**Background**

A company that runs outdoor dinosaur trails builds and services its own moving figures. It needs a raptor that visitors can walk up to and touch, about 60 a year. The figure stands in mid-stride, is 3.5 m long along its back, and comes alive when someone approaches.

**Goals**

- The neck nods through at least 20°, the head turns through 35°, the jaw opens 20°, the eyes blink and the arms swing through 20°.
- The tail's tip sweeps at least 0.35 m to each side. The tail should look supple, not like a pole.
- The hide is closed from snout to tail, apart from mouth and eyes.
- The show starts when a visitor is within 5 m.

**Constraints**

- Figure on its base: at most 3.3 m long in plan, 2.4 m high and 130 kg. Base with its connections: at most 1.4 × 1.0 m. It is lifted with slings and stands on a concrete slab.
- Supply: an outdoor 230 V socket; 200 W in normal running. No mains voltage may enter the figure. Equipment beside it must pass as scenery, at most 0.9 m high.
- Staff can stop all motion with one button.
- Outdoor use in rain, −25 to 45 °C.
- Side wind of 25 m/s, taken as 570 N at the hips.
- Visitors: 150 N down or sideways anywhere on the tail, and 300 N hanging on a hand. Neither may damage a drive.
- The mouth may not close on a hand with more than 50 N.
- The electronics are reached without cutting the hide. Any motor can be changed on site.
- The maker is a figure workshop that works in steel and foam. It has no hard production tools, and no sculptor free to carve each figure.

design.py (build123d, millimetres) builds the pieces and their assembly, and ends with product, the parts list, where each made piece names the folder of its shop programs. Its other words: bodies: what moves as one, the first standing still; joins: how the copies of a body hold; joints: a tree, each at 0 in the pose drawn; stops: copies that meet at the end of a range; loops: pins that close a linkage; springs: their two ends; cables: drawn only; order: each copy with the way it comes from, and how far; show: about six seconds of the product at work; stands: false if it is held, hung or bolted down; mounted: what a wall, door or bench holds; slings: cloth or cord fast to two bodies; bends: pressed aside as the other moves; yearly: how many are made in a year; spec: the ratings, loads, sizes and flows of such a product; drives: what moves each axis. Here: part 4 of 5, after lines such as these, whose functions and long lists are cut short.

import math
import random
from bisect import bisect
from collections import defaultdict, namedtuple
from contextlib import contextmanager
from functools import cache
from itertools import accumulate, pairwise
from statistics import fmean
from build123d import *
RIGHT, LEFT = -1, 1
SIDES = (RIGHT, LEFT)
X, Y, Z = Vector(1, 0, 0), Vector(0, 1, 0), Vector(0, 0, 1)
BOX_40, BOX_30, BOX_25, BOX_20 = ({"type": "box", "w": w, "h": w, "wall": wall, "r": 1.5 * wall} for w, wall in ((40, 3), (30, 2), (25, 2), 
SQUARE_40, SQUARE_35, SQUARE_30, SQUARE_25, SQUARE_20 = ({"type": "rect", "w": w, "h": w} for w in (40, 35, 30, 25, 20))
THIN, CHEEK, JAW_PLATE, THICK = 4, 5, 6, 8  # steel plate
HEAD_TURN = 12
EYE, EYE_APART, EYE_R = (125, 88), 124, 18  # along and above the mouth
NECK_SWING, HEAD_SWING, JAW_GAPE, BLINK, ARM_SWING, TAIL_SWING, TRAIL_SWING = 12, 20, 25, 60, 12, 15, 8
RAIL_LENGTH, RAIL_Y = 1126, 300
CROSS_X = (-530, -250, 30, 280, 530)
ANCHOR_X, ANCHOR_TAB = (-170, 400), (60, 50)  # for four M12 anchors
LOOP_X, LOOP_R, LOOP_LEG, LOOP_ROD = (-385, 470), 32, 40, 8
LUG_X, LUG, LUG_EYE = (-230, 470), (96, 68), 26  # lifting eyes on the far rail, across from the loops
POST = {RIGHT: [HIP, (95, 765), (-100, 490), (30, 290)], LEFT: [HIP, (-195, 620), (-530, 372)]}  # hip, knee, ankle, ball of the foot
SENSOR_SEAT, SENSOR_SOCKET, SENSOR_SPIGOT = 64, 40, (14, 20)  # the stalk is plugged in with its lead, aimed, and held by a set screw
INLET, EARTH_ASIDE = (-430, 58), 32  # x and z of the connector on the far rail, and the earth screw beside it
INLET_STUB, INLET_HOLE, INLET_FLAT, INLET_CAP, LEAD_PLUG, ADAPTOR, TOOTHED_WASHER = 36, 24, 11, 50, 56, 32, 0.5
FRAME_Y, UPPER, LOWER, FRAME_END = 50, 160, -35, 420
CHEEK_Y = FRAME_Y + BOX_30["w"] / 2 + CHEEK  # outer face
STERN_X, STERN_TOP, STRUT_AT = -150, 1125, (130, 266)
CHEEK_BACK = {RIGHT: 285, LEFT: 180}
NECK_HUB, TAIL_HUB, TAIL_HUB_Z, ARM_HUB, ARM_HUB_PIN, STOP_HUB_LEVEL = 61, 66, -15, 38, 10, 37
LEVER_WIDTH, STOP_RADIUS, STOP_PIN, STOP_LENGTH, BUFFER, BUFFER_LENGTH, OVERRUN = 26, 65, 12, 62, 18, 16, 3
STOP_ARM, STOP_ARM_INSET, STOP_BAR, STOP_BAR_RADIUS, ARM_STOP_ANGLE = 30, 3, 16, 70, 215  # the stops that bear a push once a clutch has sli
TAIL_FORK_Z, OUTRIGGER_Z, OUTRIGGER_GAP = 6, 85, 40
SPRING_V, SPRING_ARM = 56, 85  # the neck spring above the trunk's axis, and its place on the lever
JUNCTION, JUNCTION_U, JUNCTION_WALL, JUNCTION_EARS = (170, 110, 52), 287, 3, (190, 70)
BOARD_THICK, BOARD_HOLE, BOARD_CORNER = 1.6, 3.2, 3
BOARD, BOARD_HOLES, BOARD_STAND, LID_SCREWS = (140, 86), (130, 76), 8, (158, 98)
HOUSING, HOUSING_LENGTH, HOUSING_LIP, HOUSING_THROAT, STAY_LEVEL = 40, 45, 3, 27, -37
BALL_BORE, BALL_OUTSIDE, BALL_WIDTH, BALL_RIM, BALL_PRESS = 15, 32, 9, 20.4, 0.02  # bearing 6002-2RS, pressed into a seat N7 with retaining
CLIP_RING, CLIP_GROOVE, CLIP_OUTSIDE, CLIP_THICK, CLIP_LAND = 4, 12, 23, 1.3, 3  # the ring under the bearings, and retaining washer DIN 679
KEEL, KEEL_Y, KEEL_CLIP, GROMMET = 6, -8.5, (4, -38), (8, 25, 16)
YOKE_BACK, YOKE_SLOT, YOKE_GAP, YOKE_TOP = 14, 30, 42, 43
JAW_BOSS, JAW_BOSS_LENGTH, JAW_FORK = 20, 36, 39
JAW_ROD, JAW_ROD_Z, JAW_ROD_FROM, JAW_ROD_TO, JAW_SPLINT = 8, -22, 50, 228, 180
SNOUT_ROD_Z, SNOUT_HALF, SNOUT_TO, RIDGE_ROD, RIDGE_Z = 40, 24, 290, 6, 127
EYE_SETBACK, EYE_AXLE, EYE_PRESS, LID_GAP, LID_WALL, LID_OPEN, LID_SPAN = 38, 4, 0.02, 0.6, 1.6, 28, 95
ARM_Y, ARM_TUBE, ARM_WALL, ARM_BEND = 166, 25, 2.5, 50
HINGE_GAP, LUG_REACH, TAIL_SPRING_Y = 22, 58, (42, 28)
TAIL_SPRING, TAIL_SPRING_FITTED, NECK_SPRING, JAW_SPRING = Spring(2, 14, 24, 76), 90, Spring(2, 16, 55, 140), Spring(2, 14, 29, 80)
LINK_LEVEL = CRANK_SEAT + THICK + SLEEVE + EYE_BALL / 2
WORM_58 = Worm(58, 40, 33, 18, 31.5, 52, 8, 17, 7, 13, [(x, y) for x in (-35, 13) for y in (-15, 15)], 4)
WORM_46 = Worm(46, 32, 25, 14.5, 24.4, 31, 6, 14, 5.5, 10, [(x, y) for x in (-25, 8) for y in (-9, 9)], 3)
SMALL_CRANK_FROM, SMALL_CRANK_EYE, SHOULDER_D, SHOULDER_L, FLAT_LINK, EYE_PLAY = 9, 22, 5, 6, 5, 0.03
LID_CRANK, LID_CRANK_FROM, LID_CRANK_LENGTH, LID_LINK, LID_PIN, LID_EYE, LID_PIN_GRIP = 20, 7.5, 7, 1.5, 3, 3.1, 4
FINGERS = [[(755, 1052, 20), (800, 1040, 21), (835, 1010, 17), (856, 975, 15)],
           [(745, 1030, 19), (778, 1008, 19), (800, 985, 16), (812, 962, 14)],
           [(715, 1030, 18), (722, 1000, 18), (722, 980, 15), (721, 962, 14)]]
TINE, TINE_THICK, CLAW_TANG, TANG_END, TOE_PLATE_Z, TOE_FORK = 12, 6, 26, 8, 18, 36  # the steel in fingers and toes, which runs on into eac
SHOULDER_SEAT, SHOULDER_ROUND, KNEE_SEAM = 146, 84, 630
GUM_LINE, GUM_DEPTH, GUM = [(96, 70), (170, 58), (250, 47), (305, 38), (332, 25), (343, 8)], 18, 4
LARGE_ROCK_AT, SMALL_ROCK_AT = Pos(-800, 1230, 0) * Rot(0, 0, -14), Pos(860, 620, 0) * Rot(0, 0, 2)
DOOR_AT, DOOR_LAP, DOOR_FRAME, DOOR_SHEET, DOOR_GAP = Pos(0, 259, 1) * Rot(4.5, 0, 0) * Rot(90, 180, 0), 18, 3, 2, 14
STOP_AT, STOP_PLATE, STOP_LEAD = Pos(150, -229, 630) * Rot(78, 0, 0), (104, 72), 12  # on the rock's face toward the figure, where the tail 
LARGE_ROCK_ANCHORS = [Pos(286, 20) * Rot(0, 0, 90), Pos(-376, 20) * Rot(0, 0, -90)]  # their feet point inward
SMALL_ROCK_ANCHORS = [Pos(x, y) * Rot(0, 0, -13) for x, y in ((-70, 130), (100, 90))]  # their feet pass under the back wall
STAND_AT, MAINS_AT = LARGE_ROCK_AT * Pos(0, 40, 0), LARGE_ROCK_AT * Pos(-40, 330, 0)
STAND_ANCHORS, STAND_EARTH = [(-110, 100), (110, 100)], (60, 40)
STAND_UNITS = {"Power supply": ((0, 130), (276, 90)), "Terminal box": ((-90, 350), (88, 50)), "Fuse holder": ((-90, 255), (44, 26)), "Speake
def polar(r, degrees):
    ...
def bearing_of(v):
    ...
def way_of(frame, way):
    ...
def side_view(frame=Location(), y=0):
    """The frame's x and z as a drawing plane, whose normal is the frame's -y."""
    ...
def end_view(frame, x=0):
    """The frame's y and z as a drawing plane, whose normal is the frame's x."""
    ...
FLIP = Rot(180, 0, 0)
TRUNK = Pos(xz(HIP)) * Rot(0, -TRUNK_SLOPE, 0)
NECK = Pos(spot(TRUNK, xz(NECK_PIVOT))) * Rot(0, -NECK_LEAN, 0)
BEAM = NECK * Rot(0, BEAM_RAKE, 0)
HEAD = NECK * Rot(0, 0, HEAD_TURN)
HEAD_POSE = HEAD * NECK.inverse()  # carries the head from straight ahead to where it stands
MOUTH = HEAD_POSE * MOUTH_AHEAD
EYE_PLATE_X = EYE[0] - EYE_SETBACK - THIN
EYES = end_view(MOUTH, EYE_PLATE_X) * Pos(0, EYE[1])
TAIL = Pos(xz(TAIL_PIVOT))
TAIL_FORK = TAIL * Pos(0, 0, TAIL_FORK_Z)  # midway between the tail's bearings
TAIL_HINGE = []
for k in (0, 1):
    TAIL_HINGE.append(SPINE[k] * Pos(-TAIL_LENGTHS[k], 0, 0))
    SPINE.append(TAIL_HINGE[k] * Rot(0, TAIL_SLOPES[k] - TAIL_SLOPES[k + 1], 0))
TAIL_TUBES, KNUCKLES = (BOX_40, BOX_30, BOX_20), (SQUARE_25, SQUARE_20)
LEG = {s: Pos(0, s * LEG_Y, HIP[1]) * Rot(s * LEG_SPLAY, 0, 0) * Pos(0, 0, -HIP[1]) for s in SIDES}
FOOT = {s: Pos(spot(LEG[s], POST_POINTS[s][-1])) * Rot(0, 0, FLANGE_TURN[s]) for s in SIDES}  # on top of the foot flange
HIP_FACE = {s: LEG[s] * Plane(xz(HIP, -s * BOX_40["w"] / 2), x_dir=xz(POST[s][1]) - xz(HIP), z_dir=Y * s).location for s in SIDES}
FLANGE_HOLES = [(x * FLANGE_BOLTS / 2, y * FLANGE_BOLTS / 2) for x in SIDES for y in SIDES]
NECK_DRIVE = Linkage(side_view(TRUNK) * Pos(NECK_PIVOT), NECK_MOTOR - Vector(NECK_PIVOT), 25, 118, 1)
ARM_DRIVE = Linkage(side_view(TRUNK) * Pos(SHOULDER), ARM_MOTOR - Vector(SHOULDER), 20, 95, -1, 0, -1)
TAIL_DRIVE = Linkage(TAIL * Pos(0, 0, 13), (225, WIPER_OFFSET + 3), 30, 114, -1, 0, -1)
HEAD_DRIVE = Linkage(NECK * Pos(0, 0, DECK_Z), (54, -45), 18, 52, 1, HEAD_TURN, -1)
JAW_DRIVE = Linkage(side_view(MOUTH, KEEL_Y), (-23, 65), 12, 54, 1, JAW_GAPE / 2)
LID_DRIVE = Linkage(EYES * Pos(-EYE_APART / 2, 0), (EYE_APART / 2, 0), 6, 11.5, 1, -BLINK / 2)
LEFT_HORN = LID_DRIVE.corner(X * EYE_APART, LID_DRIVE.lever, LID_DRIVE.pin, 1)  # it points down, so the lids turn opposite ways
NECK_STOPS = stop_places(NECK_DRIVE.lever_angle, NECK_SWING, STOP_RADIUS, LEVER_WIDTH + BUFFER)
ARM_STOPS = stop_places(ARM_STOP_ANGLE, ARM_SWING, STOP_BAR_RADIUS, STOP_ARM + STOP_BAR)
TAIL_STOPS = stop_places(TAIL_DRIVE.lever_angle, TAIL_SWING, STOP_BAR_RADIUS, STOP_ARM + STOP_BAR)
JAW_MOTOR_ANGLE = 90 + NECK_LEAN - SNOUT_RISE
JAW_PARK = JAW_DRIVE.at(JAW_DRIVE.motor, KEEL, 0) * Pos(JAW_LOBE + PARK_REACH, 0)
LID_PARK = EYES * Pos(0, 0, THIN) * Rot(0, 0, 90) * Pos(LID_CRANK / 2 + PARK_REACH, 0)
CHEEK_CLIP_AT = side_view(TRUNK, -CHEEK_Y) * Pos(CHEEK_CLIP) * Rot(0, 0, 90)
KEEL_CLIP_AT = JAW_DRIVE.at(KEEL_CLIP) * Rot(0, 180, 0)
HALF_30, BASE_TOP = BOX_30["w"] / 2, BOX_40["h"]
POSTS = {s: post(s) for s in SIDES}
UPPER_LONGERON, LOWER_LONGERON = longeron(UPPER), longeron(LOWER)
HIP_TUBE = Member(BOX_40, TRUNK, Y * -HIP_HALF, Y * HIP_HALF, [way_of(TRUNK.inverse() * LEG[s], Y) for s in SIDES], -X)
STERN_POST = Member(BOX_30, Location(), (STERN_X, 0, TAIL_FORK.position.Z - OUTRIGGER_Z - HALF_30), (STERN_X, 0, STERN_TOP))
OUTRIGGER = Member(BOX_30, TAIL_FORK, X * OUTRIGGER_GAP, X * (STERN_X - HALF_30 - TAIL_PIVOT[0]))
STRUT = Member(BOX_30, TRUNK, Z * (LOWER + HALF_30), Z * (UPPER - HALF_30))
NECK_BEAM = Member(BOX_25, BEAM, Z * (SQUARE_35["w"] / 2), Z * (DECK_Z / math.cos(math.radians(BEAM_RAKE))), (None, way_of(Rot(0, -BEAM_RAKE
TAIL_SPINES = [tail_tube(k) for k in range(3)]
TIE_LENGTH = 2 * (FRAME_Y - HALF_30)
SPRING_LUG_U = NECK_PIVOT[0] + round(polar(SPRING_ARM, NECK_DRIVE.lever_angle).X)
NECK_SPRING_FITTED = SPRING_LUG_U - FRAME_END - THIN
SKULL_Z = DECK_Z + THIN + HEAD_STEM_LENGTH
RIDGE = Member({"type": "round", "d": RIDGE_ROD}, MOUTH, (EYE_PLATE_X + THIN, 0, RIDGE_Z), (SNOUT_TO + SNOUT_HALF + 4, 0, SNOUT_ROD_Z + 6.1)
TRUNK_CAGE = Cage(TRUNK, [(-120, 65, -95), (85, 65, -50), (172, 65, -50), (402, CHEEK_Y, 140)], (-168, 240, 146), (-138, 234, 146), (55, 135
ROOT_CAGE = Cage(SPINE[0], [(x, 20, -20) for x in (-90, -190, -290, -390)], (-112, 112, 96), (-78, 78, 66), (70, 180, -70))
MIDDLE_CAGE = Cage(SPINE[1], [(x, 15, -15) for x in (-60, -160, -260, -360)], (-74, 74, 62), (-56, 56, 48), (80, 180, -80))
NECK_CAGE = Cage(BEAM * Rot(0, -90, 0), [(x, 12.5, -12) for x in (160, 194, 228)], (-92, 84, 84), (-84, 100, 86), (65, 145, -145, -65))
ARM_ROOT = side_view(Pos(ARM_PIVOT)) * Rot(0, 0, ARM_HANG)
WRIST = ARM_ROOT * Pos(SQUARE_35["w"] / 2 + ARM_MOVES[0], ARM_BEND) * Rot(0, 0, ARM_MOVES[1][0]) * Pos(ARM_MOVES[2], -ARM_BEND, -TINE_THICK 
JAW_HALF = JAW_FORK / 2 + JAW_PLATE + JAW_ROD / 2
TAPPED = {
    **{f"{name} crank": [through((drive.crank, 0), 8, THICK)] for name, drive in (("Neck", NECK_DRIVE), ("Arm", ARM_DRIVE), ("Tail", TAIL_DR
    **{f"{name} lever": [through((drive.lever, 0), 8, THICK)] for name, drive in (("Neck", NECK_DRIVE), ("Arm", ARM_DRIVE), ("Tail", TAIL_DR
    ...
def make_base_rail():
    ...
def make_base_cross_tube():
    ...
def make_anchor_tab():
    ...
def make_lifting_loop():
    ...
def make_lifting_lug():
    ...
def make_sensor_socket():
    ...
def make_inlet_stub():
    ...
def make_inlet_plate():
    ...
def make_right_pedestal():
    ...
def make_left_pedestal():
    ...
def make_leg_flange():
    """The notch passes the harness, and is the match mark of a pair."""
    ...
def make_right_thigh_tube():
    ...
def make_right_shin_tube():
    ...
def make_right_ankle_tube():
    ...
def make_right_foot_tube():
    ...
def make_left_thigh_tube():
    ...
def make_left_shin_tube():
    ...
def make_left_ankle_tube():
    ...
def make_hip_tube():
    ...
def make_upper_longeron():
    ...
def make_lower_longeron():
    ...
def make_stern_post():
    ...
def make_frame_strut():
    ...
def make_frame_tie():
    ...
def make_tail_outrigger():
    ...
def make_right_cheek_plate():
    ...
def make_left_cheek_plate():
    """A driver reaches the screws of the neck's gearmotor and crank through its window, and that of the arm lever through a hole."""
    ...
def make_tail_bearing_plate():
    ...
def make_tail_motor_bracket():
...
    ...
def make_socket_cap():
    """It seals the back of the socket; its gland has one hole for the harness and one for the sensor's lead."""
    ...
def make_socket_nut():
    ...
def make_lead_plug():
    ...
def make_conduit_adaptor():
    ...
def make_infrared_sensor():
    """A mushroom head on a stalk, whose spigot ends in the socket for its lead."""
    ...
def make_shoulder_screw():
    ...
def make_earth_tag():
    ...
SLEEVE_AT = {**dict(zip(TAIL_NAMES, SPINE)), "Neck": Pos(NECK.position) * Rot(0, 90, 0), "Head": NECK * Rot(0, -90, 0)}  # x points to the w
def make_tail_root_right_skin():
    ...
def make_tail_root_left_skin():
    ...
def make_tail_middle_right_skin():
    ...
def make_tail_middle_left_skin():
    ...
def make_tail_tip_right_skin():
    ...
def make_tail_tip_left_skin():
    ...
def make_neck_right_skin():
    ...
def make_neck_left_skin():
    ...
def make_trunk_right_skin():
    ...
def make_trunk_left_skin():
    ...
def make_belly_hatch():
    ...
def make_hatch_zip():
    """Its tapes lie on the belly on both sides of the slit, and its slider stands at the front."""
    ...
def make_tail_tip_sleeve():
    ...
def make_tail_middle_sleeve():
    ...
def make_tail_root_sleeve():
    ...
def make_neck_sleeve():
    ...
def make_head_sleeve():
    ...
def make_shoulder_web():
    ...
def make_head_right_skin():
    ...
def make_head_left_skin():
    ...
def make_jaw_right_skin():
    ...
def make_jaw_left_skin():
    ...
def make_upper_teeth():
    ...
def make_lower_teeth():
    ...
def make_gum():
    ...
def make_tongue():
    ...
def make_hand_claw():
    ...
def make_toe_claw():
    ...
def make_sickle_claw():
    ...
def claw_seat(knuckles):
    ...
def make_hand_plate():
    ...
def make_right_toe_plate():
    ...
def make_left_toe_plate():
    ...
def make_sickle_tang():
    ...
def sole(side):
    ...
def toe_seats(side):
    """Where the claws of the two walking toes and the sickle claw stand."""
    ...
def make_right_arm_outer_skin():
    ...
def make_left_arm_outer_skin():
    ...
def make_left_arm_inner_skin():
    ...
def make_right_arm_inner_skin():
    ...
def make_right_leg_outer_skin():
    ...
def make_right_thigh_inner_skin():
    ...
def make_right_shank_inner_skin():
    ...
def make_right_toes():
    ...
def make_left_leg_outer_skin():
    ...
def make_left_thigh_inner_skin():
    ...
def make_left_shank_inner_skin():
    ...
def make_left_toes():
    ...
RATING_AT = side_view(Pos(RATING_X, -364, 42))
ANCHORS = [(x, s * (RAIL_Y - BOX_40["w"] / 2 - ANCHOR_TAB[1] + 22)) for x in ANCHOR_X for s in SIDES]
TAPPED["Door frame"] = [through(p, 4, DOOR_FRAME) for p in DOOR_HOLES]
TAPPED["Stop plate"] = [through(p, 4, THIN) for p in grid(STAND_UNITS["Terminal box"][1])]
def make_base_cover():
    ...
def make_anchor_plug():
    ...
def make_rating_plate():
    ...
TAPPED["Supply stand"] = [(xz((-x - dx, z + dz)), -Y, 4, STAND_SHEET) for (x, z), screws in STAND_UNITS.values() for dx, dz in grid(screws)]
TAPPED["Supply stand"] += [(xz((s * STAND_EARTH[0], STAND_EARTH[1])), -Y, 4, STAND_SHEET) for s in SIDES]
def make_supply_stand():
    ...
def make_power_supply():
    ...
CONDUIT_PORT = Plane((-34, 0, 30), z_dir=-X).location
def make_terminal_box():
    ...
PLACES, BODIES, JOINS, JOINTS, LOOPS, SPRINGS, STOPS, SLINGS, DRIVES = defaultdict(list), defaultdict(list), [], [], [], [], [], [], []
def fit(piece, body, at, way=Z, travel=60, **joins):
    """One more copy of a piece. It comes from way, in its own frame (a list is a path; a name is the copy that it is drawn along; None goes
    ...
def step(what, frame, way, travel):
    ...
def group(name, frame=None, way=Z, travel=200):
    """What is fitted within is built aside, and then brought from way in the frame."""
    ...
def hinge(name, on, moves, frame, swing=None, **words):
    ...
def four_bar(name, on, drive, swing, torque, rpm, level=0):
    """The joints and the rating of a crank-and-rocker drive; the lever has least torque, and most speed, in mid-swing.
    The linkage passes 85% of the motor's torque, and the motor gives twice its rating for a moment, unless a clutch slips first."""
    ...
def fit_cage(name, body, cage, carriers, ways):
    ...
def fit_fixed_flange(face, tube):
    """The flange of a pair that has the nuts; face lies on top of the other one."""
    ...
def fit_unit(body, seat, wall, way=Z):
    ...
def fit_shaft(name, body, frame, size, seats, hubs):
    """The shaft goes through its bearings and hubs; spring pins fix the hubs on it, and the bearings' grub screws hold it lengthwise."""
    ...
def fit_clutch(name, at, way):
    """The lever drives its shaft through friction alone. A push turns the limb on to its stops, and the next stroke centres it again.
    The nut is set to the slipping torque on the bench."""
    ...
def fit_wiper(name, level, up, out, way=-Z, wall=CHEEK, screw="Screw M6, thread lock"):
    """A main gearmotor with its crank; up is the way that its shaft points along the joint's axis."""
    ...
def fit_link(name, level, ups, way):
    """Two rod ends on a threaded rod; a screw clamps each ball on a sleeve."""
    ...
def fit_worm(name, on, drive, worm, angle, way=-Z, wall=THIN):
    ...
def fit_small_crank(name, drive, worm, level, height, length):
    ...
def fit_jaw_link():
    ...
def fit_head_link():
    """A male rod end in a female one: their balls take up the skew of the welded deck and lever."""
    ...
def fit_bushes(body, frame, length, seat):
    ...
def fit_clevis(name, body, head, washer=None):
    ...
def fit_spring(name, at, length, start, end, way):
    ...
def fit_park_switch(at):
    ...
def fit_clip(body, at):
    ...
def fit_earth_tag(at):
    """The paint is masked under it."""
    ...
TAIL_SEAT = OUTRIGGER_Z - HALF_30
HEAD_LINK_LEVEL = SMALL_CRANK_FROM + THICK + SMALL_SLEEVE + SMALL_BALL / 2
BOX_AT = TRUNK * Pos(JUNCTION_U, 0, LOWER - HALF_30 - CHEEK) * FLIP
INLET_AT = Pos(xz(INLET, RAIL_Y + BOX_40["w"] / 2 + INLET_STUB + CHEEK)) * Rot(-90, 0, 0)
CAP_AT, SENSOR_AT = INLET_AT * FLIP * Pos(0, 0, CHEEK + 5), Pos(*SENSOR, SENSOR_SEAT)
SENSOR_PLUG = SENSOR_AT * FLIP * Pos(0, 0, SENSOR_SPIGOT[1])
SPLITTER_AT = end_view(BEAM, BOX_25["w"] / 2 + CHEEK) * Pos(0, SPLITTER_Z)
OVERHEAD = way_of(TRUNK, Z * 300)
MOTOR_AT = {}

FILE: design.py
def weld_trunk():
    hip = fit("Hip tube", "frame", HIP_TUBE.at)
    lower = [fit("Lower longeron", "frame", Pos(Y * (s * FRAME_Y)) * LOWER_LONGERON.at, -Z, weld=hip) for s in SIDES]
    stern = [fit("Stern post", "frame", Pos(Y * (s * FRAME_Y)) * STERN_POST.at, weld=tube) for s, tube in zip(SIDES, lower)]
    upper = []
    for s, below, behind in zip(SIDES, lower, stern):
        struts = [fit("Frame strut", "frame", STRUT.at * Pos(0, s * FRAME_Y, -u), X, weld=below) for u in STRUT_AT if u < CHEEK_BACK[s]]
        upper.append(fit("Upper longeron", "frame", Pos(Y * (s * FRAME_Y)) * UPPER_LONGERON.at, Y * s, weld=[behind, *struts]))
    across = Rot(0, 0, 90) * Pos(-TIE_LENGTH / 2, 0)
    front = [fit("Frame tie", "frame", TRUNK * Pos(FRAME_END - HALF_30, 0, v) * across, -Y, weld=tubes) for v, tubes in ((LOWER, lower), (UPPER, upper))]
    fit("Frame tie", "frame", TRUNK * Pos(STRUT_AT[0], 0, UPPER) * across, weld=upper)
    fit("Tail motor bracket", "frame", TAIL_DRIVE.at(TAIL_DRIVE.motor), -X, weld=stern)
    bars = []
    for s in SIDES:
        tie = fit("Frame tie", "frame", Pos(STERN_X, 0, TAIL_FORK.position.Z + s * OUTRIGGER_Z) * across, Y, weld=stern)
        with group(f"outrigger {len(bars) // 2 + 1}", TAIL_FORK, Z * s, 60):
            outrigger = fit("Tail outrigger", "frame", Pos(Z * (s * OUTRIGGER_Z)) * OUTRIGGER.at, weld=tie)
            shelf = fit("Tail bearing plate", "frame", TAIL_FORK * Pos(0, 0, s * (TAIL_SEAT - THICK / 2) - THICK / 2), -X, weld=[outrigger, *bars])
        bars = bars or [fit("Stop bar", "frame", TAIL_FORK * Pos(p + Z * TAIL_SEAT) * Rot(0, 90, 0), -X, 20, weld=shelf) for p in TAIL_STOPS]
    fit("Spring anchor", "frame", end_view(TRUNK, FRAME_END), weld=front)
    cheeks = []
    for k, (s, name) in enumerate(((RIGHT, "Right"), (LEFT, "Left"))):
        cheeks.append(fit(f"{name} cheek plate", "frame", side_view(TRUNK, s * (CHEEK_Y - CHEEK / 2) + CHEEK / 2), Z * -s, weld=[lower[k], upper[k]]))
        fit("Box strap", "frame", BOX_AT * Pos(s * JUNCTION_EARS[0] / 2, 0, -CHEEK), weld=lower)
        fit_fixed_flange(HIP_FACE[s], hip)
    for p in NECK_STOPS:
        fit("Stop pin", "frame", NECK_DRIVE.at(p, CHEEK_Y) * Rot(0, 90, 0), -X, 70, weld=cheeks[0])
    for p in ARM_STOPS:
        fit("Stop bar", "frame", ARM_DRIVE.at(p, CHEEK_Y) * Rot(0, 90, 0), -X, 150, weld=cheeks)
    fit_cage("Trunk", "frame", TRUNK_CAGE, [stern[0], [lower[0], upper[0]], [lower[0], upper[0]], "Right cheek plate-1"], [[Y * 10, Z * -60, Y * 18, X * 110 - Z * 340], *[[Y * 8, Z * 640]] * 2, Z])


NECK_SEATS = [side_view(NECK, s * (CHEEK_Y - CHEEK)) * Rot(0, 0, -90 * s) * (Location() if s == LEFT else FLIP) for s in SIDES]
ARM_SEATS = [ARM_DRIVE.at(level=-s * CHEEK_Y, angle=90 * s) * (Location() if s == RIGHT else FLIP) for s in SIDES]
TAIL_SEATS = [TAIL_FORK * side * Pos(0, 0, TAIL_SEAT) * Rot(0, 0, 90) for side in (Location(), FLIP)]


def equip_trunk():
    for k, at in enumerate(PLACES["Stop pin"]):
        fit("Stop buffer", "frame", end_view(at, STOP_LENGTH - BUFFER_LENGTH), Z, 36, glue=f"Stop pin-{k + 1}")
    for seat in ARM_SEATS:
        fit_unit("arm", seat, CHEEK)
    for s, seat in zip(SIDES, NECK_SEATS):
        fit_unit("neck", seat, CHEEK, X * -s)
    for seat in TAIL_SEATS:
        fit_unit("tail", seat, THICK)
    MOTOR_AT["Neck"] = fit_wiper("Neck", CHEEK_Y, -1, OVERHEAD)
    MOTOR_AT["Arm"] = fit_wiper("Arm", -CHEEK_Y, 1, OVERHEAD)
    MOTOR_AT["Tail"] = fit_wiper("Tail", 0, 1, Vector(-150, 260, 0), [X * -116, Vector(-60, 200, 0)], THICK, "Tail motor screw, thread lock")
    pinned = ARM_ROOT * Rot(0, 0, 90)
    with group("arm stop", ARM_DRIVE.frame, [polar(60, ARM_STOP_ANGLE + 180), polar(200, -20)]):
        block = fit("Shoulder hub", "arm", pinned * Pos(0, 0, STOP_HUB_LEVEL) * FLIP)
        fit("Shoulder stop arm", "arm", ARM_DRIVE.at(level=STOP_HUB_LEVEL + ARM_HUB / 2 - STOP_ARM_INSET - THICK, angle=ARM_STOP_ANGLE), weld=block)
    clutch = fit_clutch("Arm", pinned * Pos(0, 0, ARM_CLUTCH) * FLIP, -Y)
    fit_shaft("Arm shaft", "arm", pinned, CROSS_SHAFT, ARM_SEATS, [block, clutch])
    fit_link("Arm", -LINK_Y, (1, -1), [Y * 26, Z * 8.5, X * 500])
    fit_clip("frame", CHEEK_CLIP_AT)
    with group("junction box", BOX_AT):
        fit("Junction box", "frame", BOX_AT)
        fit("Motion board", "frame", BOX_AT * Pos(0, 0, BOARD_STAND))
        for p in grid(BOARD_HOLES):
            fit("Screw M3", "frame", BOX_AT * Pos(*p, BOARD_STAND + BOARD_THICK))
        for gland in GLANDS:
            fit("Cable gland", "frame", BOX_AT * gland, Z, 15)
            fit("Gland nut", "frame", BOX_AT * gland * Pos(0, 0, -JUNCTION_WALL) * FLIP, Z, 12)
    for p in grid(JUNCTION_EARS):
        fit("Screw M4", "frame", BOX_AT * Pos(*p, JUNCTION_WALL), Z, 15)
    fit("Junction box lid", "frame", BOX_AT * Pos(0, 0, JUNCTION[2]))
    for p in grid(LID_SCREWS):
        fit("Screw M4", "frame", BOX_AT * Pos(*p, JUNCTION[2] + JUNCTION_WALL), Z, 15)


def build_neck():
    top = HEAD_DRIVE.at(level=THIN)
    with group("neck", NECK_DRIVE.at(angle=NECK_DRIVE.lever_angle), -X, 250):
        block = fit("Neck hub", "neck", side_view(BEAM))
        arm = fit("Neck lever", "neck", NECK_DRIVE.at(level=LEVER_Y - THICK, angle=NECK_DRIVE.lever_angle), weld=block)
        fit("Spring lug", "neck", end_view(TRUNK, SPRING_LUG_U) * Pos(0, SPRING_V), X, weld=arm)
        beam = fit("Neck beam", "neck", NECK_BEAM.at, X, weld=block)
        fit_cage("Neck", "neck", NECK_CAGE, [beam] * 3, [Z] * 3)
        fit("Box strap", "neck", SPLITTER_AT * Pos(0, 0, -CHEEK), Y, 200, weld=beam)
        deck = fit("Neck deck", "neck", HEAD_DRIVE.frame, weld=beam)
        stay = fit("Housing stay", "neck", HEAD_DRIVE.at(level=STAY_LEVEL), -X, weld=beam)
        housing = fit("Head bearing housing", "neck", top * Pos(0, 0, -HOUSING_LENGTH), weld=[deck, stay])
        for z in (HOUSING_LIP - HOUSING_LENGTH, -BALL_WIDTH):
            fit("Head bearing outer ring", "neck", top * Pos(0, 0, z), press=housing)
            fit("Head bearing inner ring", "head", top * Pos(0, 0, z), None)
            if z < -BALL_WIDTH:
                fit("Bearing spacer", "head", top * Pos(0, 0, z + BALL_WIDTH))
        fit("Harness splitter", "neck", SPLITTER_AT, [Z * 2, Y * -90])
        for s in SIDES:
            fit("Screw M4", "neck", SPLITTER_AT * Pos(0, s * JUNCTION_EARS[1] / 2, 4), Z, 14)
        for outlet in OUTLETS:
            fit("Small plug", "neck", SPLITTER_AT * outlet, Z, 10)
        MOTOR_AT["Head"] = fit_worm("Head", "neck", HEAD_DRIVE, WORM_58, 0, [Z * -18, Y * -80])
        fit_small_crank("Head", HEAD_DRIVE, WORM_58, SMALL_CRANK_FROM, THICK, 8)
    fit_shaft("Neck shaft", "neck", side_view(BEAM), NECK_SHAFT, NECK_SEATS, [block])
    fit_link("Neck", LINK_Y, (-1, 1), [Y * -14, X * 400])
    fit_spring("Neck spring", end_view(TRUNK, FRAME_END + THIN) * Pos(0, SPRING_V), NECK_SPRING_FITTED, "frame", "neck", Y)


def build_head():
    jaw_axis = side_view(MOUTH)
    with group("head", HEAD):
        stem = fit("Head shaft", "head", HEAD * Pos(0, 0, SKULL_Z) * FLIP)
        fit("Head lever", "head", HEAD_DRIVE.at(level=SMALL_CRANK_FROM, angle=HEAD_DRIVE.lever_angle), -Z, weld=stem)
        base = fit("Skull plate", "head", HEAD * Pos(0, 0, SKULL_Z), weld=stem)
        keel = fit("Skull keel", "head", JAW_DRIVE.frame, Y, weld=base)
        boss = fit("Jaw boss", "head", jaw_axis * Pos(0, 0, -JAW_BOSS_LENGTH / 2), weld=keel)
        yoke = fit("Skull yoke", "head", MOUTH * Pos(0, 0, YOKE_TOP - KEEL), X, weld=keel)
        face = fit("Eye plate", "head", EYES, weld=[keel, yoke])
        snout = fit("Snout rod", "head", MOUTH * Pos(EYE_PLATE_X + THIN, -SNOUT_HALF, SNOUT_ROD_Z), X, weld=face)
        fit("Snout ridge", "head", RIDGE.at, Z, weld=[face, snout])
        fit_bushes("head", jaw_axis, JAW_BOSS_LENGTH, boss)
        fit("Grommet", "head", JAW_DRIVE.at(GROMMET[:2]), Z, 20, snap=keel)
        fit_clip("head", KEEL_CLIP_AT)
        MOTOR_AT["Eyelid"] = fit_worm("Eyelid", "head", LID_DRIVE, WORM_46, 90, [Z * -14.5, X * -70])
        fit_small_crank("Eyelid", LID_DRIVE, WORM_46, LID_CRANK_FROM, LID_CRANK_LENGTH, 6)
        fit_park_switch(LID_PARK)
        for k, (name, body, horn) in enumerate((("Right", "eyelid", LID_DRIVE.lever_angle), ("Left", "left eyelid", LEFT_HORN))):
            centre = X * (k * EYE_APART)
            tip, level = centre + polar(LID_DRIVE.lever, horn), LID_FACE + k * LID_LAYER
            axle = fit("Eye axle", "head", LID_DRIVE.at(centre), Z, 10, press=face)
            with group(body, EYES, [Z * 36, X * (200 * k - 100)]):
                lid = fit(f"{name} eyelid", body, LID_DRIVE.at(centre, THIN + EYE_SETBACK))
                fit("Eyelid link", f"{body} link", LID_DRIVE.at(LID_DRIVE.pin, level + 0.15, bearing_of(tip - LID_DRIVE.pin)), -X)
                fit("Eyelid horn pin", body, LID_DRIVE.at(tip, level + LID_LAYER + 1.6) * FLIP, [Z * -5.9, Y * (80 * k - 40)], glue=lid)
                fit("Eye", "head", LID_DRIVE.at(centre, THIN + EYE_SETBACK), -Y, glue=axle)
        fit("Eyelid crank pin", "eyelid crank", LID_DRIVE.at(LID_DRIVE.pin, level + LID_LAYER + 1.6) * FLIP, -Z, 12, glue="Eyelid crank-1")  # with retaining compound
        MOTOR_AT["Jaw"] = fit_worm("Jaw", "head", JAW_DRIVE, WORM_58, JAW_MOTOR_ANGLE, wall=KEEL)
        fit_small_crank("Jaw", JAW_DRIVE, WORM_58, SMALL_CRANK_FROM, THICK, 8)
        fit_park_switch(JAW_PARK)
        with group("jaw", MOUTH, X - Z):
            bow = fit("Jaw rod", "jaw", MOUTH * Pos(JAW_ROD_FROM, -JAW_HALF, JAW_ROD_Z))
            fit("Jaw lever", "jaw", jaw_axis * Pos(0, 0, JAW_FORK / 2), Y, weld=bow)
            fit("Jaw side", "jaw", jaw_axis * Pos(0, 0, -JAW_FORK / 2 - JAW_PLATE), Y, weld=bow)
        fit_clevis("Jaw hinge pin", "jaw", jaw_axis * Pos(0, 0, JAW_FORK / 2 + JAW_PLATE), JAW_FORK + 2 * JAW_PLATE)
        fit_jaw_link()
    under = HEAD_DRIVE.at(level=THIN + HOUSING_LIP - HOUSING_LENGTH) * FLIP
    fit("Shaft washer", "head", under, [Z * 10, Y * -150])
    fit("Retaining washer", "head", under * Pos(0, 0, CLIP_RING + 0.1) * Rot(0, 0, 90), -X, 150, snap=stem)
    fit_head_link()


def build_tail():
    bodies, names = ("tail", "tail middle", "tail tip"), ("Root", "Middle", "Tip")
    pinned = TAIL_FORK * Rot(0, 0, 90)
    for k, (body, name) in enumerate(zip(bodies, names)):
        ahead = TAIL_HINGE[k - 1] if k else TAIL_DRIVE.at(angle=TAIL_DRIVE.lever_angle)
        with group(body, ahead, -X):
            if k == 0:
                block = fit("Tail hub", body, pinned * Pos(0, 0, TAIL_SHAFT.pins[0]))
                fit("Tail stop arm", body, TAIL * Pos(0, 0, TAIL_HUB_Z - TAIL_HUB / 2 + STOP_ARM_INSET) * Rot(0, 0, TAIL_DRIVE.lever_angle), -Z, weld=block)
            else:
                half = KNUCKLES[k - 1]["w"] / 2
                knuckle = fit(f"{name} knuckle", body, ahead)
                tang = fit(f"{name} stop tang", body, ahead * Pos(half, 0), X, weld=knuckle)
                block = fit(f"{name} spring bar", body, end_view(ahead, -half - THIN), -Z, weld=knuckle)
            tube = fit(f"Tail {name.lower()} tube", body, TAIL_SPINES[k].at, X, weld=block)
            if k < 2:
                fit_cage(f"Tail {name.lower()}", body, (ROOT_CAGE, MIDDLE_CAGE)[k], [tube] * 4, [-Z] * 4)
                fit(f"{name} spring collar", body, end_view(TAIL_HINGE[k], TAIL_SPRING_FITTED - KNUCKLES[k]["w"] / 2), -Z, 70, weld=tube)
                for side in (Location(), FLIP):
                    fit("Hinge lug", body, TAIL_HINGE[k] * side * Pos(0, 0, TAIL_TUBES[k]["h"] / 2), weld=tube)
            if k:
                fit_bushes(body, ahead, knuckle_length(k - 1), knuckle)
        if k == 0:
            clutch = fit_clutch("Tail", pinned * Pos(0, 0, TAIL_CLUTCH) * FLIP, X)
            fit_shaft("Tail shaft", body, pinned, TAIL_SHAFT, TAIL_SEATS, [block, clutch])
            fit_link("Tail", LINK_LEVEL, (1, 1), [Z * 6, X * 300])
            continue
        fit_clevis(f"{name} hinge pin", bodies[k - 1], ahead * Pos(0, 0, TAIL_TUBES[k - 1]["h"] / 2 + THIN) * Rot(0, 0, 90))
        for s in SIDES:
            fit_spring("Tail spring", end_view(ahead, -half) * Pos(s * TAIL_SPRING_Y[k - 1], 0), TAIL_SPRING_FITTED, body, bodies[k - 1], X * s)
            STOPS.append({"joint": body, "at": s * TRAIL_SWING, "between": [tang, f"Tail {names[k - 1].lower()} tube-1"]})


def build_limbs():
    for s, name in ((RIGHT, "Right"), (LEFT, "Left")):
        plane = Pos(Y * (s * ARM_Y))
        outward = plane * ARM_ROOT * Rot(0, 0, 90) * (Location() if s == RIGHT else FLIP)
        fit("Shoulder web", "frame", outward * Pos(0, 0, SHOULDER_SEAT - ARM_Y), glue=f"Trunk {name.lower()} skin-1")
        with group(f"{name.lower()} arm", outward):
            block = fit("Shoulder hub", "arm", outward)
            bone = fit("Arm tube", "arm", plane * ARM_ROOT * Pos(SQUARE_35["w"] / 2, 0), X, weld=block)
            hand = fit("Hand plate", "arm", plane * WRIST, X, weld=bone)
            inner = fit(f"{name} arm inner skin", "arm", plane, Y * -s, 80, glue=[block, bone, hand])
        fit("Spring pin 6", "arm", outward * Pos(0, 0, ARM_HUB_PIN) * Rot(0, 90, 0), Z, 40, press=[block, "Arm shaft-1"])
        fit(f"{name} arm outer skin", "arm", plane, Y * s, 80, glue=[inner, block, hand])
        for finger in FINGERS:
            fit("Hand claw", "arm", plane * claw_seat(finger), X, CLAW_TANG + 5, glue=hand)
        with group(f"{name.lower()} leg", Location(), Y * s):
            tubes = [fit("Leg flange", "frame", HIP_FACE[s] * Pos(0, 0, -THICK))]
            for part, tube in zip(("thigh", "shin", "ankle", "foot"), POSTS[s]):
                tubes.append(fit(f"{name} {part} tube", "frame", tube.at, Y * s, weld=tubes[-1]))
            fit("Leg flange", "frame", FOOT[s] * Pos(0, 0, -THICK), -Z, weld=tubes[-1])
            bones = fit(f"{name} toe plate", "frame", sole(s) * Pos(0, 0, TOE_PLATE_Z), X, weld=tubes[-1])
            fit("Sickle tang", "frame", side_view(sole(s) * toe_seats(s)[-1], TINE_THICK / 2), X, weld=bones)
            fit(f"{name} thigh inner skin", "frame", LEG[s], Y * -s, 120, glue=tubes[1])
        for p in FLANGE_HOLES:
            fit("Flange screw, thread lock", "frame", HIP_FACE[s] * Pos(p))


def build_base():
    with group("base", Location(), -Z):
        rails = [fit("Base rail", "frame", Pos(-RAIL_LENGTH / 2, -RAIL_Y, BASE_TOP / 2))]
        cross = {x: fit("Base cross tube", "frame", Pos(x, BOX_40["w"] / 2 - RAIL_Y, BASE_TOP / 2) * Rot(0, 0, 90), weld=rails) for x in CROSS_X}
        rails.append(fit("Base rail", "frame", Pos(-RAIL_LENGTH / 2, RAIL_Y, BASE_TOP / 2), Y, weld=cross.values()))
        for s, name, rail in zip(SIDES, ("Right", "Left"), rails):
            for x in ANCHOR_X:
                fit("Anchor tab", "frame", Pos(x, s * (RAIL_Y - BOX_40["w"] / 2)) * Rot(0, 0, 90 + 90 * s), weld=rail)
            foot, under = FOOT[s].position, [cross[POST[s][-1][0]], *[rail] * (s == LEFT)]
            fit_fixed_flange(FOOT[s], fit(f"{name} pedestal", "frame", Pos(foot.X, foot.Y, BASE_TOP) * Rot(0, -90, 0), X, weld=under))
        for x in LOOP_X:
            fit("Lifting loop", "frame", side_view(Pos(x + LOOP_R, -RAIL_Y - 10, BASE_TOP)) * Rot(0, 0, 90), X, weld=rails[0])
        far = RAIL_Y + BOX_40["w"] / 2
        for x in LUG_X:
            fit("Lifting lug", "frame", end_view(Pos(0, far), x - THICK / 2), X, weld=rails[1])
        fit("Sensor socket", "frame", SENSOR_AT * Pos(0, 0, -SENSOR_SOCKET / 2), X, weld=rails[0])
        stub = fit("Inlet stub", "frame", Pos(INLET[0], far, BASE_TOP / 2) * Rot(0, 0, 90), X, weld=rails[1])
        fit("Inlet plate", "frame", INLET_AT * Pos(0, 0, -CHEEK), weld=stub)
        fit("Base socket", "frame", INLET_AT)
        fit("Socket nut", "frame", INLET_AT * FLIP * Pos(0, 0, CHEEK), Z, 20)
        fit("Socket cap", "frame", CAP_AT, Z, 20)
        fit_earth_tag(INLET_AT * Pos(EARTH_ASIDE, 0) * Rot(0, 0, 90))
        cover = fit("Base cover", "frame", Location(), Z, 260, glue=[*rails, *cross.values()])
        fit("Rating plate", "frame", RATING_AT, glue=cover)
    for s in SIDES:
        for p in FLANGE_HOLES:
            fit("Flange screw, thread lock", "frame", FOOT[s] * Pos(p), Z, 30)
    with group("sensor", SENSOR_AT):
        fit("Infrared sensor", "frame", SENSOR_AT)
        fit("Small plug", "frame", SENSOR_PLUG)
    fit("Set screw M6, nylon patch", "frame", SENSOR_AT * Pos(SENSOR_SPIGOT[0] / 2 - 0.05 + 8, 0, -SENSOR_SPIGOT[1] / 2) * Rot(0, 90, 0))
    fit("Lead plug", "frame", INLET_AT)
    fit("Conduit adaptor", "frame", INLET_AT * Pos(0, 0, LEAD_PLUG))


def list_joints():
    four_bar("Neck", "frame", NECK_DRIVE, (-NECK_SWING, NECK_SWING), 9, 15, LINK_Y)
    four_bar("Head", "neck", HEAD_DRIVE, (-HEAD_SWING - HEAD_TURN, HEAD_SWING - HEAD_TURN), 3.5, 15, HEAD_LINK_LEVEL)
    four_bar("Jaw", "head", JAW_DRIVE, (-JAW_GAPE, 0), 1.8, 30, SMALL_CRANK_FROM + THICK + SHOULDER_L / 2)
    four_bar("Eyelid", "head", LID_DRIVE, (0, BLINK), 0.28, 60, LID_FACE + LID_LAYER / 2)
    four_bar("Arm", "frame", ARM_DRIVE, (-ARM_SWING, ARM_SWING), 4, 20, -LINK_Y)
    four_bar("Tail", "frame", TAIL_DRIVE, (-TAIL_SWING, TAIL_SWING), 9, 15, LINK_LEVEL)
    level = LID_FACE + 1.5 * LID_LAYER
    hinge("left eyelid", "head", "left eyelid", LID_DRIVE.at(X * EYE_APART))
    hinge("left eyelid link", "eyelid crank", "left eyelid link", LID_DRIVE.at(LID_DRIVE.pin, level))
    LOOPS.append({"between": ["left eyelid link", "left eyelid"], "at": LID_DRIVE.at(X * EYE_APART + polar(LID_DRIVE.lever, LEFT_HORN), level).position, "axis": way_of(EYES, Z)})
    hinge("tail middle", "tail", "tail middle", TAIL_HINGE[0], (-TRAIL_SWING, TRAIL_SWING))
    hinge("tail tip", "tail middle", "tail tip", TAIL_HINGE[1], (-TRAIL_SWING, TRAIL_SWING))


def fit_halves(name, body, frame, carriers):
    right = fit(f"{name} right skin", body, frame, -Y, 260, glue=carriers)
    return right, fit(f"{name} left skin", body, frame, Y, 260, glue=[right, *carriers])


def hoops_of(name):
    return [f"{piece}-1" for piece in PLACES if piece.startswith(f"{name} hoop")]


def skin_body():
    """The halves are glued to their hoops and to each other, and then the sleeves are drawn on over tail and head.
    The hatch opens onto the board. Nothing needs grease; to change a gearmotor, the seam over it is slit and glued again."""
    fit_halves("Tail tip", "tail tip", Location(), ["Tail tip tube-1"])
    fit_halves("Tail middle", "tail middle", Location(), hoops_of("Tail middle"))
    fit_halves("Tail root", "tail", Location(), hoops_of("Tail root"))
    flanks = fit_halves("Trunk", "frame", Location(), hoops_of("Trunk"))
    # One tape of the zip is glued to the hatch and one to the trunk, and they part; it is drawn as one piece
    with group("hatch", TRUNK, -Z, 120):
        fit("Hatch zip", "frame", TRUNK, -Z, glue=[fit("Belly hatch", "frame", TRUNK), *flanks])
    fit_halves("Neck", "neck", Location(), hoops_of("Neck"))
    jaw = fit("Jaw right skin", "jaw", HEAD_POSE, -Y, 200, glue="Jaw rod-1")
    skull = fit("Head right skin", "head", HEAD_POSE, -Y, 200, glue="Snout rod-1")
    for name, body, half, at in (("Lower", "jaw", jaw, MOUTH), ("Upper", "head", skull, MOUTH * FLIP)):
        with group(f"{name.lower()} teeth"):
            gum = fit("Gum", body, at * Pos(0, 0, -GUM_DEPTH), glue=half)
            fit(f"{name} teeth", body, at * Pos(0, 0, GUM - GUM_DEPTH), glue=gum)
            if body == "jaw":
                fit("Tongue", body, MOUTH * Pos(0, 0, GUM - GUM_DEPTH), glue=gum)
    step("@lower teeth", MOUTH, Y, 200)
    step("@upper teeth", MOUTH, None, 200)
    fit("Jaw left skin", "jaw", HEAD_POSE, Y, 200, glue=[jaw, "Jaw rod-1"])
    fit("Head left skin", "head", HEAD_POSE, Y, 200, glue=[skull, "Snout rod-1"])
    for name, on, moves in (("Tail root", "frame", "tail"), ("Tail middle", "tail", "tail middle"), ("Tail tip", "tail middle", "tail tip"), ("Neck", "frame", "neck"), ("Head", "neck", "head")):
        SLINGS.append([fit(f"{name} sleeve", moves if name == "Neck" else on, SLEEVE_AT[name], f"{name} right skin-1"), on, moves])


def skin_legs():
    for s, name in ((RIGHT, "Right"), (LEFT, "Left")):
        thigh, bones = f"{name} thigh inner skin-1", f"{name} toe plate-1"
        inner = fit(f"{name} shank inner skin", "frame", LEG[s], way_of(LEG[s].inverse(), Y * -s), 120, glue=[thigh, f"{name} ankle tube-1"])
        outer = fit(f"{name} leg outer skin", "frame", LEG[s], way_of(LEG[s].inverse(), Y * s + Z * 0.12), 200, glue=[thigh, inner, f"{name} shin tube-1", f"Trunk {name.lower()} skin-1"])
        fit(f"{name} toes", "frame", sole(s), [Z * 95, X * 200], glue=[inner, outer, bones, "Base cover-1"])
        *tips, raised = toe_seats(s)
        for seat in tips:
            fit("Toe claw", "frame", sole(s) * seat, X, CLAW_TANG + 5, glue=bones)
        fit("Sickle claw", "frame", sole(s) * raised, X, CLAW_TANG + 5, glue=f"Sickle tang-{SIDES.index(s) + 1}")


STAND_FACE = STAND_AT * Rot(0, 0, 180) * side_view()


def on_stand(name):
    return STAND_FACE * Pos(STAND_UNITS[name][0])

def furnish_site():
    for p in ANCHORS:
        fit("Anchor plug", "frame", Pos(*p, 60), glue="Base cover-1")
    fit("Supply stand", "frame", STAND_AT)
    for name, (_, screws) in STAND_UNITS.items():
        fit(name, "frame", on_stand(name))
        for p in grid(screws):
            fit("Screw M4", "frame", on_stand(name) * Pos(*p, 4), Z, 100)
    fit("Conduit adaptor", "frame", on_stand("Terminal box") * CONDUIT_PORT)
    for s in SIDES:
        fit_earth_tag(STAND_FACE * Pos(-s * STAND_EARTH[0], STAND_EARTH[1]) * Rot(0, 0, 90 + 90 * s))
    fit("Mains plug", "frame", MAINS_AT)  # it lies unplugged; in use it is in the site's outdoor socket
    with group("large rock", LARGE_ROCK_AT, Z, 500):
        rock = fit("Large rock", "frame", LARGE_ROCK_AT)
        for at in LARGE_ROCK_ANCHORS:
            fit("Rock anchor", "frame", LARGE_ROCK_AT * at, -Z, 130, glue=rock)
        fit("Door frame", "frame", LARGE_ROCK_AT * DOOR_AT, glue=rock)
        fit("Stop plate", "frame", LARGE_ROCK_AT * STOP_AT, glue=rock)
        fit("Stop station", "frame", LARGE_ROCK_AT * STOP_AT * Pos(0, 0, THIN))
        for mouth, *_ in TAPPED["Stop plate"]:
            fit("Screw M4", "frame", LARGE_ROCK_AT * STOP_AT * Pos(mouth + Z * 4), Z, 100)
    fit("Rock door", "frame", LARGE_ROCK_AT * DOOR_AT * Pos(0, 0, DOOR_FRAME), Z, 30)
    for mouth, *_ in TAPPED["Door frame"]:
        fit("Screw M4", "frame", LARGE_ROCK_AT * DOOR_AT * Pos(mouth + Z * DOOR_SHEET), Z, 20)
    with group("small rock", SMALL_ROCK_AT):
        rock = fit("Small rock", "frame", SMALL_ROCK_AT)
        for at in SMALL_ROCK_ANCHORS:
            fit("Rock anchor", "frame", SMALL_ROCK_AT * at, -Z, 130, glue=rock)
    fit("Lead ridge", "frame", Location())


weld_trunk()
equip_trunk()
build_neck()
build_head()
build_tail()
skin_body()
build_limbs()
build_base()
skin_legs()
furnish_site()
list_joints()


def copies(piece, shape):
    return [at * shape for at in PLACES[piece]]


if __name__ == "__main__":
    assembly = Compound(children=[
        *copies("Hip tube", make_hip_tube()),  # Hip tube
        *copies("Lower longeron", make_lower_longeron()),  # Lower longeron
        *copies("Stern post", make_stern_post()),  # Stern post
        *copies("Frame strut", make_frame_strut()),  # Frame strut
        *copies("Upper longeron", make_upper_longeron()),  # Upper longeron
        *copies("Frame tie", make_frame_tie()),  # Frame tie
        *copies("Tail motor bracket", make_tail_motor_bracket()),  # Tail motor bracket
        *copies("Tail outrigger", make_tail_outrigger()),  # Tail outrigger
        *copies("Tail bearing plate", make_tail_bearing_plate()),  # Tail bearing plate
        *copies("Stop bar", make_stop_bar()),  # Stop bar
        *copies("Spring anchor", make_spring_anchor()),  # Spring anchor
        *copies("Right cheek plate", make_right_cheek_plate()),  # Right cheek plate
        *copies("Box strap", make_box_strap()),  # Box strap
        *copies("Leg flange", make_leg_flange()),  # Leg flange
        *copies("Weld nut", make_weld_nut()),  # Weld nut
        *copies("Left cheek plate", make_left_cheek_plate()),  # Left cheek plate
        *copies("Stop pin", make_stop_pin()),  # Stop pin
        *copies("Trunk hoop A", make_trunk_hoop_a()),  # Trunk hoop A
        *copies("Trunk hoop B", make_trunk_hoop_b()),  # Trunk hoop B
        *copies("Trunk hoop C", make_trunk_hoop_c()),  # Trunk hoop C
        *copies("Trunk hoop D", make_trunk_hoop_d()),  # Trunk hoop D
        *copies("Trunk stringer", make_trunk_stringer()),  # Trunk stringer
        *copies("Stop buffer", make_stop_buffer()),  # Stop buffer
        *copies("Bearing unit 20", make_bearing_unit_20()),  # Bearing unit 20
        *copies("Bearing ring 20", make_bearing_ring_20()),  # Bearing ring 20
        *copies("Bearing bolt", make_bearing_bolt()),  # Bearing bolt
        *copies("Bearing locknut", make_bearing_locknut()),  # Bearing locknut
        *copies("Neck gearmotor", make_neck_gearmotor()),  # Neck gearmotor
        *copies("Neck gearmotor shaft", make_neck_gearmotor_shaft()),  # Neck gearmotor shaft
        *copies("Screw M6, thread lock", make_screw_m6()),  # Screw M6, thread lock
        *copies("Crank key", make_crank_key()),  # Crank key
        *copies("Crank hub", make_crank_hub()),  # Crank hub
        *copies("Neck crank", make_neck_crank()),  # Neck crank
        *copies("Set screw M6, thread lock", make_set_screw_m6()),  # Set screw M6, thread lock
        *copies("Arm gearmotor", make_arm_gearmotor()),  # Arm gearmotor
        *copies("Arm gearmotor shaft", make_arm_gearmotor_shaft()),  # Arm gearmotor shaft
        *copies("Arm crank", make_arm_crank()),  # Arm crank
        *copies("Tail gearmotor", make_tail_gearmotor()),  # Tail gearmotor
        *copies("Tail gearmotor shaft", make_tail_gearmotor_shaft()),  # Tail gearmotor shaft
        *copies("Tail motor screw, thread lock", make_tail_motor_screw()),  # Tail motor screw, thread lock
        *copies("Tail crank", make_tail_crank()),  # Tail crank
        *copies("Shoulder hub", make_shoulder_hub()),  # Shoulder hub
        *copies("Shoulder stop arm", make_shoulder_stop_arm()),  # Shoulder stop arm
        *copies("Clutch hub", make_clutch_hub()),  # Clutch hub
        *copies("Arm lever", make_arm_lever()),  # Arm lever
        *copies("Clutch nut", make_clutch_nut()),  # Clutch nut
        *copies("Arm shaft", make_arm_shaft()),  # Arm shaft
        *copies("Spring pin 6", make_spring_pin_6()),  # Spring pin 6
        *copies("Link sleeve", make_link_sleeve()),  # Link sleeve
        *copies("Arm link rod", make_arm_link_rod()),  # Arm link rod
        *copies("Jam nut", make_jam_nut()),  # Jam nut
        *copies("Rod end", make_rod_end()),  # Rod end
        *copies("Rod end ball", make_rod_end_ball()),  # Rod end ball
        *copies("Link screw, thread lock", make_link_screw()),  # Link screw, thread lock
        *copies("Cable clip", make_cable_clip()),  # Cable clip
        *copies("Screw M4", make_screw_m4()),  # Screw M4
        *copies("Junction box", make_junction_box()),  # Junction box
        *copies("Motion board", make_motion_board()),  # Motion board
        *copies("Screw M3", make_screw_m3()),  # Screw M3
        *copies("Cable gland", make_cable_gland()),  # Cable gland
        *copies("Gland nut", make_gland_nut()),  # Gland nut
        *copies("Junction box lid", make_junction_box_lid()),  # Junction box lid
        *copies("Neck hub", make_neck_hub()),  # Neck hub
        *copies("Neck lever", make_neck_lever()),  # Neck lever
        *copies("Spring lug", make_spring_lug()),  # Spring lug
        *copies("Neck beam", make_neck_beam()),  # Neck beam
        *copies("Neck hoop A", make_neck_hoop_a()),  # Neck hoop A
        *copies("Neck hoop B", make_neck_hoop_b()),  # Neck hoop B
        *copies("Neck hoop C", make_neck_hoop_c()),  # Neck hoop C
        *copies("Neck stringer", make_neck_stringer()),  # Neck stringer
        *copies("Neck deck", make_neck_deck()),  # Neck deck
        *copies("Housing stay", make_housing_stay()),  # Housing stay
        *copies("Head bearing housing", make_head_bearing_housing()),  # Head bearing housing
        *copies("Head bearing outer ring", make_head_bearing_outer_ring()),  # Head bearing outer ring
        *copies("Head bearing inner ring", make_head_bearing_inner_ring()),  # Head bearing inner ring
        *copies("Bearing spacer", make_bearing_spacer()),  # Bearing spacer
        *copies("Harness splitter", make_harness_splitter()),  # Harness splitter
        *copies("Small plug", make_small_plug()),  # Small plug
        *copies("Head gearmotor", make_head_gearmotor()),  # Head gearmotor
        *copies("Head gearmotor shaft", make_head_gearmotor_shaft()),  # Head gearmotor shaft
        *copies("Head motor screw, thread lock", make_head_motor_screw()),  # Head motor screw, thread lock
        *copies("Head crank", make_head_crank()),  # Head crank
        *copies("Set screw M4, thread lock", make_set_screw_m4()),  # Set screw M4, thread lock
        *copies("Neck shaft", make_neck_shaft()),  # Neck shaft
        *copies("Neck link rod", make_neck_link_rod()),  # Neck link rod
        *copies("Neck spring", make_neck_spring()),  # Neck spring
        *copies("Head shaft", make_head_shaft()),  # Head shaft
        *copies("Head lever", make_head_lever()),  # Head lever
        *copies("Skull plate", make_skull_plate()),  # Skull plate
        *copies("Skull keel", make_skull_keel()),  # Skull keel
        *copies("Jaw boss", make_jaw_boss()),  # Jaw boss
        *copies("Skull yoke", make_skull_yoke()),  # Skull yoke
        *copies("Eye plate", make_eye_plate()),  # Eye plate
        *copies("Snout rod", make_snout_rod()),  # Snout rod
        *copies("Snout ridge", make_snout_ridge()),  # Snout ridge
        *copies("Flanged bush", make_flanged_bush()),  # Flanged bush
        *copies("Grommet", make_grommet()),  # Grommet
        *copies("Eyelid gearmotor", make_eyelid_gearmotor()),  # Eyelid gearmotor
        *copies("Eyelid gearmotor shaft", make_eyelid_gearmotor_shaft()),  # Eyelid gearmotor shaft
        *copies("Eyelid motor screw, thread lock", make_eyelid_motor_screw()),  # Eyelid motor screw, thread lock
        *copies("Eyelid crank", make_eyelid_crank()),  # Eyelid crank
        *copies("Set screw M3, thread lock", make_set_screw_m3()),  # Set screw M3, thread lock
        *copies("Park magnet", make_park_magnet()),  # Park magnet
        *copies("Park switch", make_park_switch()),  # Park switch
        *copies("Switch screw", make_switch_screw()),  # Switch screw
        *copies("Eye axle", make_eye_axle()),  # Eye axle
        *copies("Right eyelid", make_right_eyelid()),  # Right eyelid
        *copies("Eyelid link", make_eyelid_link()),  # Eyelid link
        *copies("Eyelid horn pin", make_eyelid_horn_pin()),  # Eyelid horn pin
        *copies("Eye", make_eye()),  # Eye
        *copies("Left eyelid", make_left_eyelid()),  # Left eyelid
        *copies("Eyelid crank pin", make_eyelid_crank_pin()),  # Eyelid crank pin
        *copies("Jaw gearmotor", make_jaw_gearmotor()),  # Jaw gearmotor
        *copies("Jaw gearmotor shaft", make_jaw_gearmotor_shaft()),  # Jaw gearmotor shaft
        *copies("Jaw motor screw, thread lock", make_jaw_motor_screw()),  # Jaw motor screw, thread lock
        *copies("Jaw crank", make_jaw_crank()),  # Jaw crank
        *copies("Jaw rod", make_jaw_rod()),  # Jaw rod
        *copies("Jaw lever", make_jaw_lever()),  # Jaw lever
        *copies("Jaw side", make_jaw_side()),  # Jaw side
        *copies("Jaw hinge pin", make_jaw_hinge_pin()),  # Jaw hinge pin
        *copies("Pin washer", make_pin_washer()),  # Pin washer
        *copies("Split pin", make_split_pin()),  # Split pin
        *copies("Jaw link", make_jaw_link()),  # Jaw link
        *copies("Shoulder screw", make_shoulder_screw()),  # Shoulder screw
        *copies("Jaw spring", make_jaw_spring()),  # Jaw spring
        *copies("Shaft washer", make_shaft_washer()),  # Shaft washer
        *copies("Retaining washer", make_retaining_washer()),  # Retaining washer
        *copies("Small link sleeve", make_small_link_sleeve()),  # Small link sleeve
        *copies("Male rod end", make_male_rod_end()),  # Male rod end
        *copies("Male rod end ball", make_male_rod_end_ball()),  # Male rod end ball
        *copies("Small jam nut", make_small_jam_nut()),  # Small jam nut
        *copies("Female rod end", make_female_rod_end()),  # Female rod end
        *copies("Female rod end ball", make_female_rod_end_ball()),  # Female rod end ball
        *copies("Head link screw, thread lock", make_head_link_screw()),  # Head link screw, thread lock
        *copies("Tail hub", make_tail_hub()),  # Tail hub
        *copies("Tail stop arm", make_tail_stop_arm()),  # Tail stop arm
        *copies("Tail root tube", make_tail_root_tube()),  # Tail root tube
        *copies("Tail root hoop A", make_tail_root_hoop_a()),  # Tail root hoop A
        *copies("Tail root hoop B", make_tail_root_hoop_b()),  # Tail root hoop B
        *copies("Tail root hoop C", make_tail_root_hoop_c()),  # Tail root hoop C
        *copies("Tail root hoop D", make_tail_root_hoop_d()),  # Tail root hoop D
        *copies("Tail root stringer", make_tail_root_stringer()),  # Tail root stringer
        *copies("Root spring collar", make_root_spring_collar()),  # Root spring collar
        *copies("Hinge lug", make_hinge_lug()),  # Hinge lug
        *copies("Tail lever", make_tail_lever()),  # Tail lever
        *copies("Tail shaft", make_tail_shaft()),  # Tail shaft
        *copies("Tail link rod", make_tail_link_rod()),  # Tail link rod
        *copies("Middle knuckle", make_middle_knuckle()),  # Middle knuckle
        *copies("Middle stop tang", make_middle_stop_tang()),  # Middle stop tang
        *copies("Middle spring bar", make_middle_spring_bar()),  # Middle spring bar
        *copies("Tail middle tube", make_tail_middle_tube()),  # Tail middle tube
        *copies("Tail middle hoop A", make_tail_middle_hoop_a()),  # Tail middle hoop A
        *copies("Tail middle hoop B", make_tail_middle_hoop_b()),  # Tail middle hoop B
        *copies("Tail middle hoop C", make_tail_middle_hoop_c()),  # Tail middle hoop C
        *copies("Tail middle hoop D", make_tail_middle_hoop_d()),  # Tail middle hoop D
        *copies("Tail middle stringer", make_tail_middle_stringer()),  # Tail middle stringer
        *copies("Middle spring collar", make_middle_spring_collar()),  # Middle spring collar
        *copies("Middle hinge pin", make_middle_hinge_pin()),  # Middle hinge pin
        *copies("Tail spring", make_tail_spring()),  # Tail spring
        *copies("Tip knuckle", make_tip_knuckle()),  # Tip knuckle
        *copies("Tip stop tang", make_tip_stop_tang()),  # Tip stop tang
        *copies("Tip spring bar", make_tip_spring_bar()),  # Tip spring bar
        *copies("Tail tip tube", make_tail_tip_tube()),  # Tail tip tube
        *copies("Tip hinge pin", make_tip_hinge_pin()),  # Tip hinge pin
        *copies("Tail tip right skin", make_tail_tip_right_skin()),  # Tail tip right skin
        *copies("Tail tip left skin", make_tail_tip_left_skin()),  # Tail tip left skin
        *copies("Tail middle right skin", make_tail_middle_right_skin()),  # Tail middle right skin
        *copies("Tail middle left skin", make_tail_middle_left_skin()),  # Tail middle left skin
        *copies("Tail root right skin", make_tail_root_right_skin()),  # Tail root right skin
        *copies("Tail root left skin", make_tail_root_left_skin()),  # Tail root left skin
        *copies("Trunk right skin", make_trunk_right_skin()),  # Trunk right skin
        *copies("Trunk left skin", make_trunk_left_skin()),  # Trunk left skin
        *copies("Belly hatch", make_belly_hatch()),  # Belly hatch
        *copies("Hatch zip", make_hatch_zip()),  # Hatch zip
        *copies("Neck right skin", make_neck_right_skin()),  # Neck right skin
        *copies("Neck left skin", make_neck_left_skin()),  # Neck left skin
        *copies("Jaw right skin", make_jaw_right_skin()),  # Jaw right skin
        *copies("Head right skin", make_head_right_skin()),  # Head right skin
        *copies("Gum", make_gum()),  # Gum
        *copies("Lower teeth", make_lower_teeth()),  # Lower teeth
        *copies("Tongue", make_tongue()),  # Tongue
        *copies("Upper teeth", make_upper_teeth()),  # Upper teeth
        *copies("Jaw left skin", make_jaw_left_skin()),  # Jaw left skin
        *copies("Head left skin", make_head_left_skin()),  # Head left skin
        *copies("Tail root sleeve", make_tail_root_sleeve()),  # Tail root sleeve
        *copies("Tail middle sleeve", make_tail_middle_sleeve()),  # Tail middle sleeve
        *copies("Tail tip sleeve", make_tail_tip_sleeve()),  # Tail tip sleeve
        *copies("Neck sleeve", make_neck_sleeve()),  # Neck sleeve
        *copies("Head sleeve", make_head_sleeve()),  # Head sleeve
        *copies("Shoulder web", make_shoulder_web()),  # Shoulder web
        *copies("Arm tube", make_arm_tube()),  # Arm tube
        *copies("Hand plate", make_hand_plate()),  # Hand plate
        *copies("Right arm inner skin", make_right_arm_inner_skin()),  # Right arm inner skin
        *copies("Right arm outer skin", make_right_arm_outer_skin()),  # Right arm outer skin
        *copies("Hand claw", make_hand_claw()),  # Hand claw
        *copies("Right thigh tube", make_right_thigh_tube()),  # Right thigh tube
        *copies("Right shin tube", make_right_shin_tube()),  # Right shin tube
        *copies("Right ankle tube", make_right_ankle_tube()),  # Right ankle tube
        *copies("Right foot tube", make_right_foot_tube()),  # Right foot tube
        *copies("Right toe plate", make_right_toe_plate()),  # Right toe plate
        *copies("Sickle tang", make_sickle_tang()),  # Sickle tang
        *copies("Right thigh inner skin", make_right_thigh_inner_skin()),  # Right thigh inner skin
        *copies("Flange screw, thread lock", make_flange_screw()),  # Flange screw, thread lock
        *copies("Left arm inner skin", make_left_arm_inner_skin()),  # Left arm inner skin
        *copies("Left arm outer skin", make_left_arm_outer_skin()),  # Left arm outer skin
        *copies("Left thigh tube", make_left_thigh_tube()),  # Left thigh tube
        *copies("Left shin tube", make_left_shin_tube()),  # Left shin tube
        *copies("Left ankle tube", make_left_ankle_tube()),  # Left ankle tube
        *copies("Left toe plate", make_left_toe_plate()),  # Left toe plate
        *copies("Left thigh inner skin", make_left_thigh_inner_skin()),  # Left thigh inner skin
        *copies("Base rail", make_base_rail()),  # Base rail
        *copies("Base cross tube", make_base_cross_tube()),  # Base cross tube
        *copies("Anchor tab", make_anchor_tab()),  # Anchor tab
        *copies("Right pedestal", make_right_pedestal()),  # Right pedestal
        *copies("Left pedestal", make_left_pedestal()),  # Left pedestal
        *copies("Lifting loop", make_lifting_loop()),  # Lifting loop
        *copies("Lifting lug", make_lifting_lug()),  # Lifting lug
        *copies("Sensor socket", make_sensor_socket()),  # Sensor socket
        *copies("Inlet stub", make_inlet_stub()),  # Inlet stub
        *copies("Inlet plate", make_inlet_plate()),  # Inlet plate
        *copies("Base socket", make_base_socket()),  # Base socket
        *copies("Socket nut", make_socket_nut()),  # Socket nut
        *copies("Socket cap", make_socket_cap()),  # Socket cap
        *copies("Toothed washer", make_toothed_washer()),  # Toothed washer
        *copies("Earth tag", make_earth_tag()),  # Earth tag
        *copies("Base cover", make_base_cover()),  # Base cover
        *copies("Rating plate", make_rating_plate()),  # Rating plate
        *copies("Infrared sensor", make_infrared_sensor()),  # Infrared sensor
        *copies("Set screw M6, nylon patch", make_set_screw_m6()),  # Set screw M6, nylon patch
        *copies("Lead plug", make_lead_plug()),  # Lead plug
        *copies("Conduit adaptor", make_conduit_adaptor()),  # Conduit adaptor
        *copies("Right shank inner skin", make_right_shank_inner_skin()),  # Right shank inner skin
        *copies("Right leg outer skin", make_right_leg_outer_skin()),  # Right leg outer skin
        *copies("Right toes", make_right_toes()),  # Right toes
        *copies("Toe claw", make_toe_claw()),  # Toe claw
        *copies("Sickle claw", make_sickle_claw()),  # Sickle claw
        *copies("Left shank inner skin", make_left_shank_inner_skin()),  # Left shank inner skin
        *copies("Left leg outer skin", make_left_leg_outer_skin()),  # Left leg outer skin
        *copies("Left toes", make_left_toes()),  # Left toes
        *copies("Anchor plug", make_anchor_plug()),  # Anchor plug
        *copies("Supply stand", make_supply_stand()),  # Supply stand
        *copies("Power supply", make_power_supply()),  # Power supply
        *copies("Terminal box", make_terminal_box()),  # Terminal box
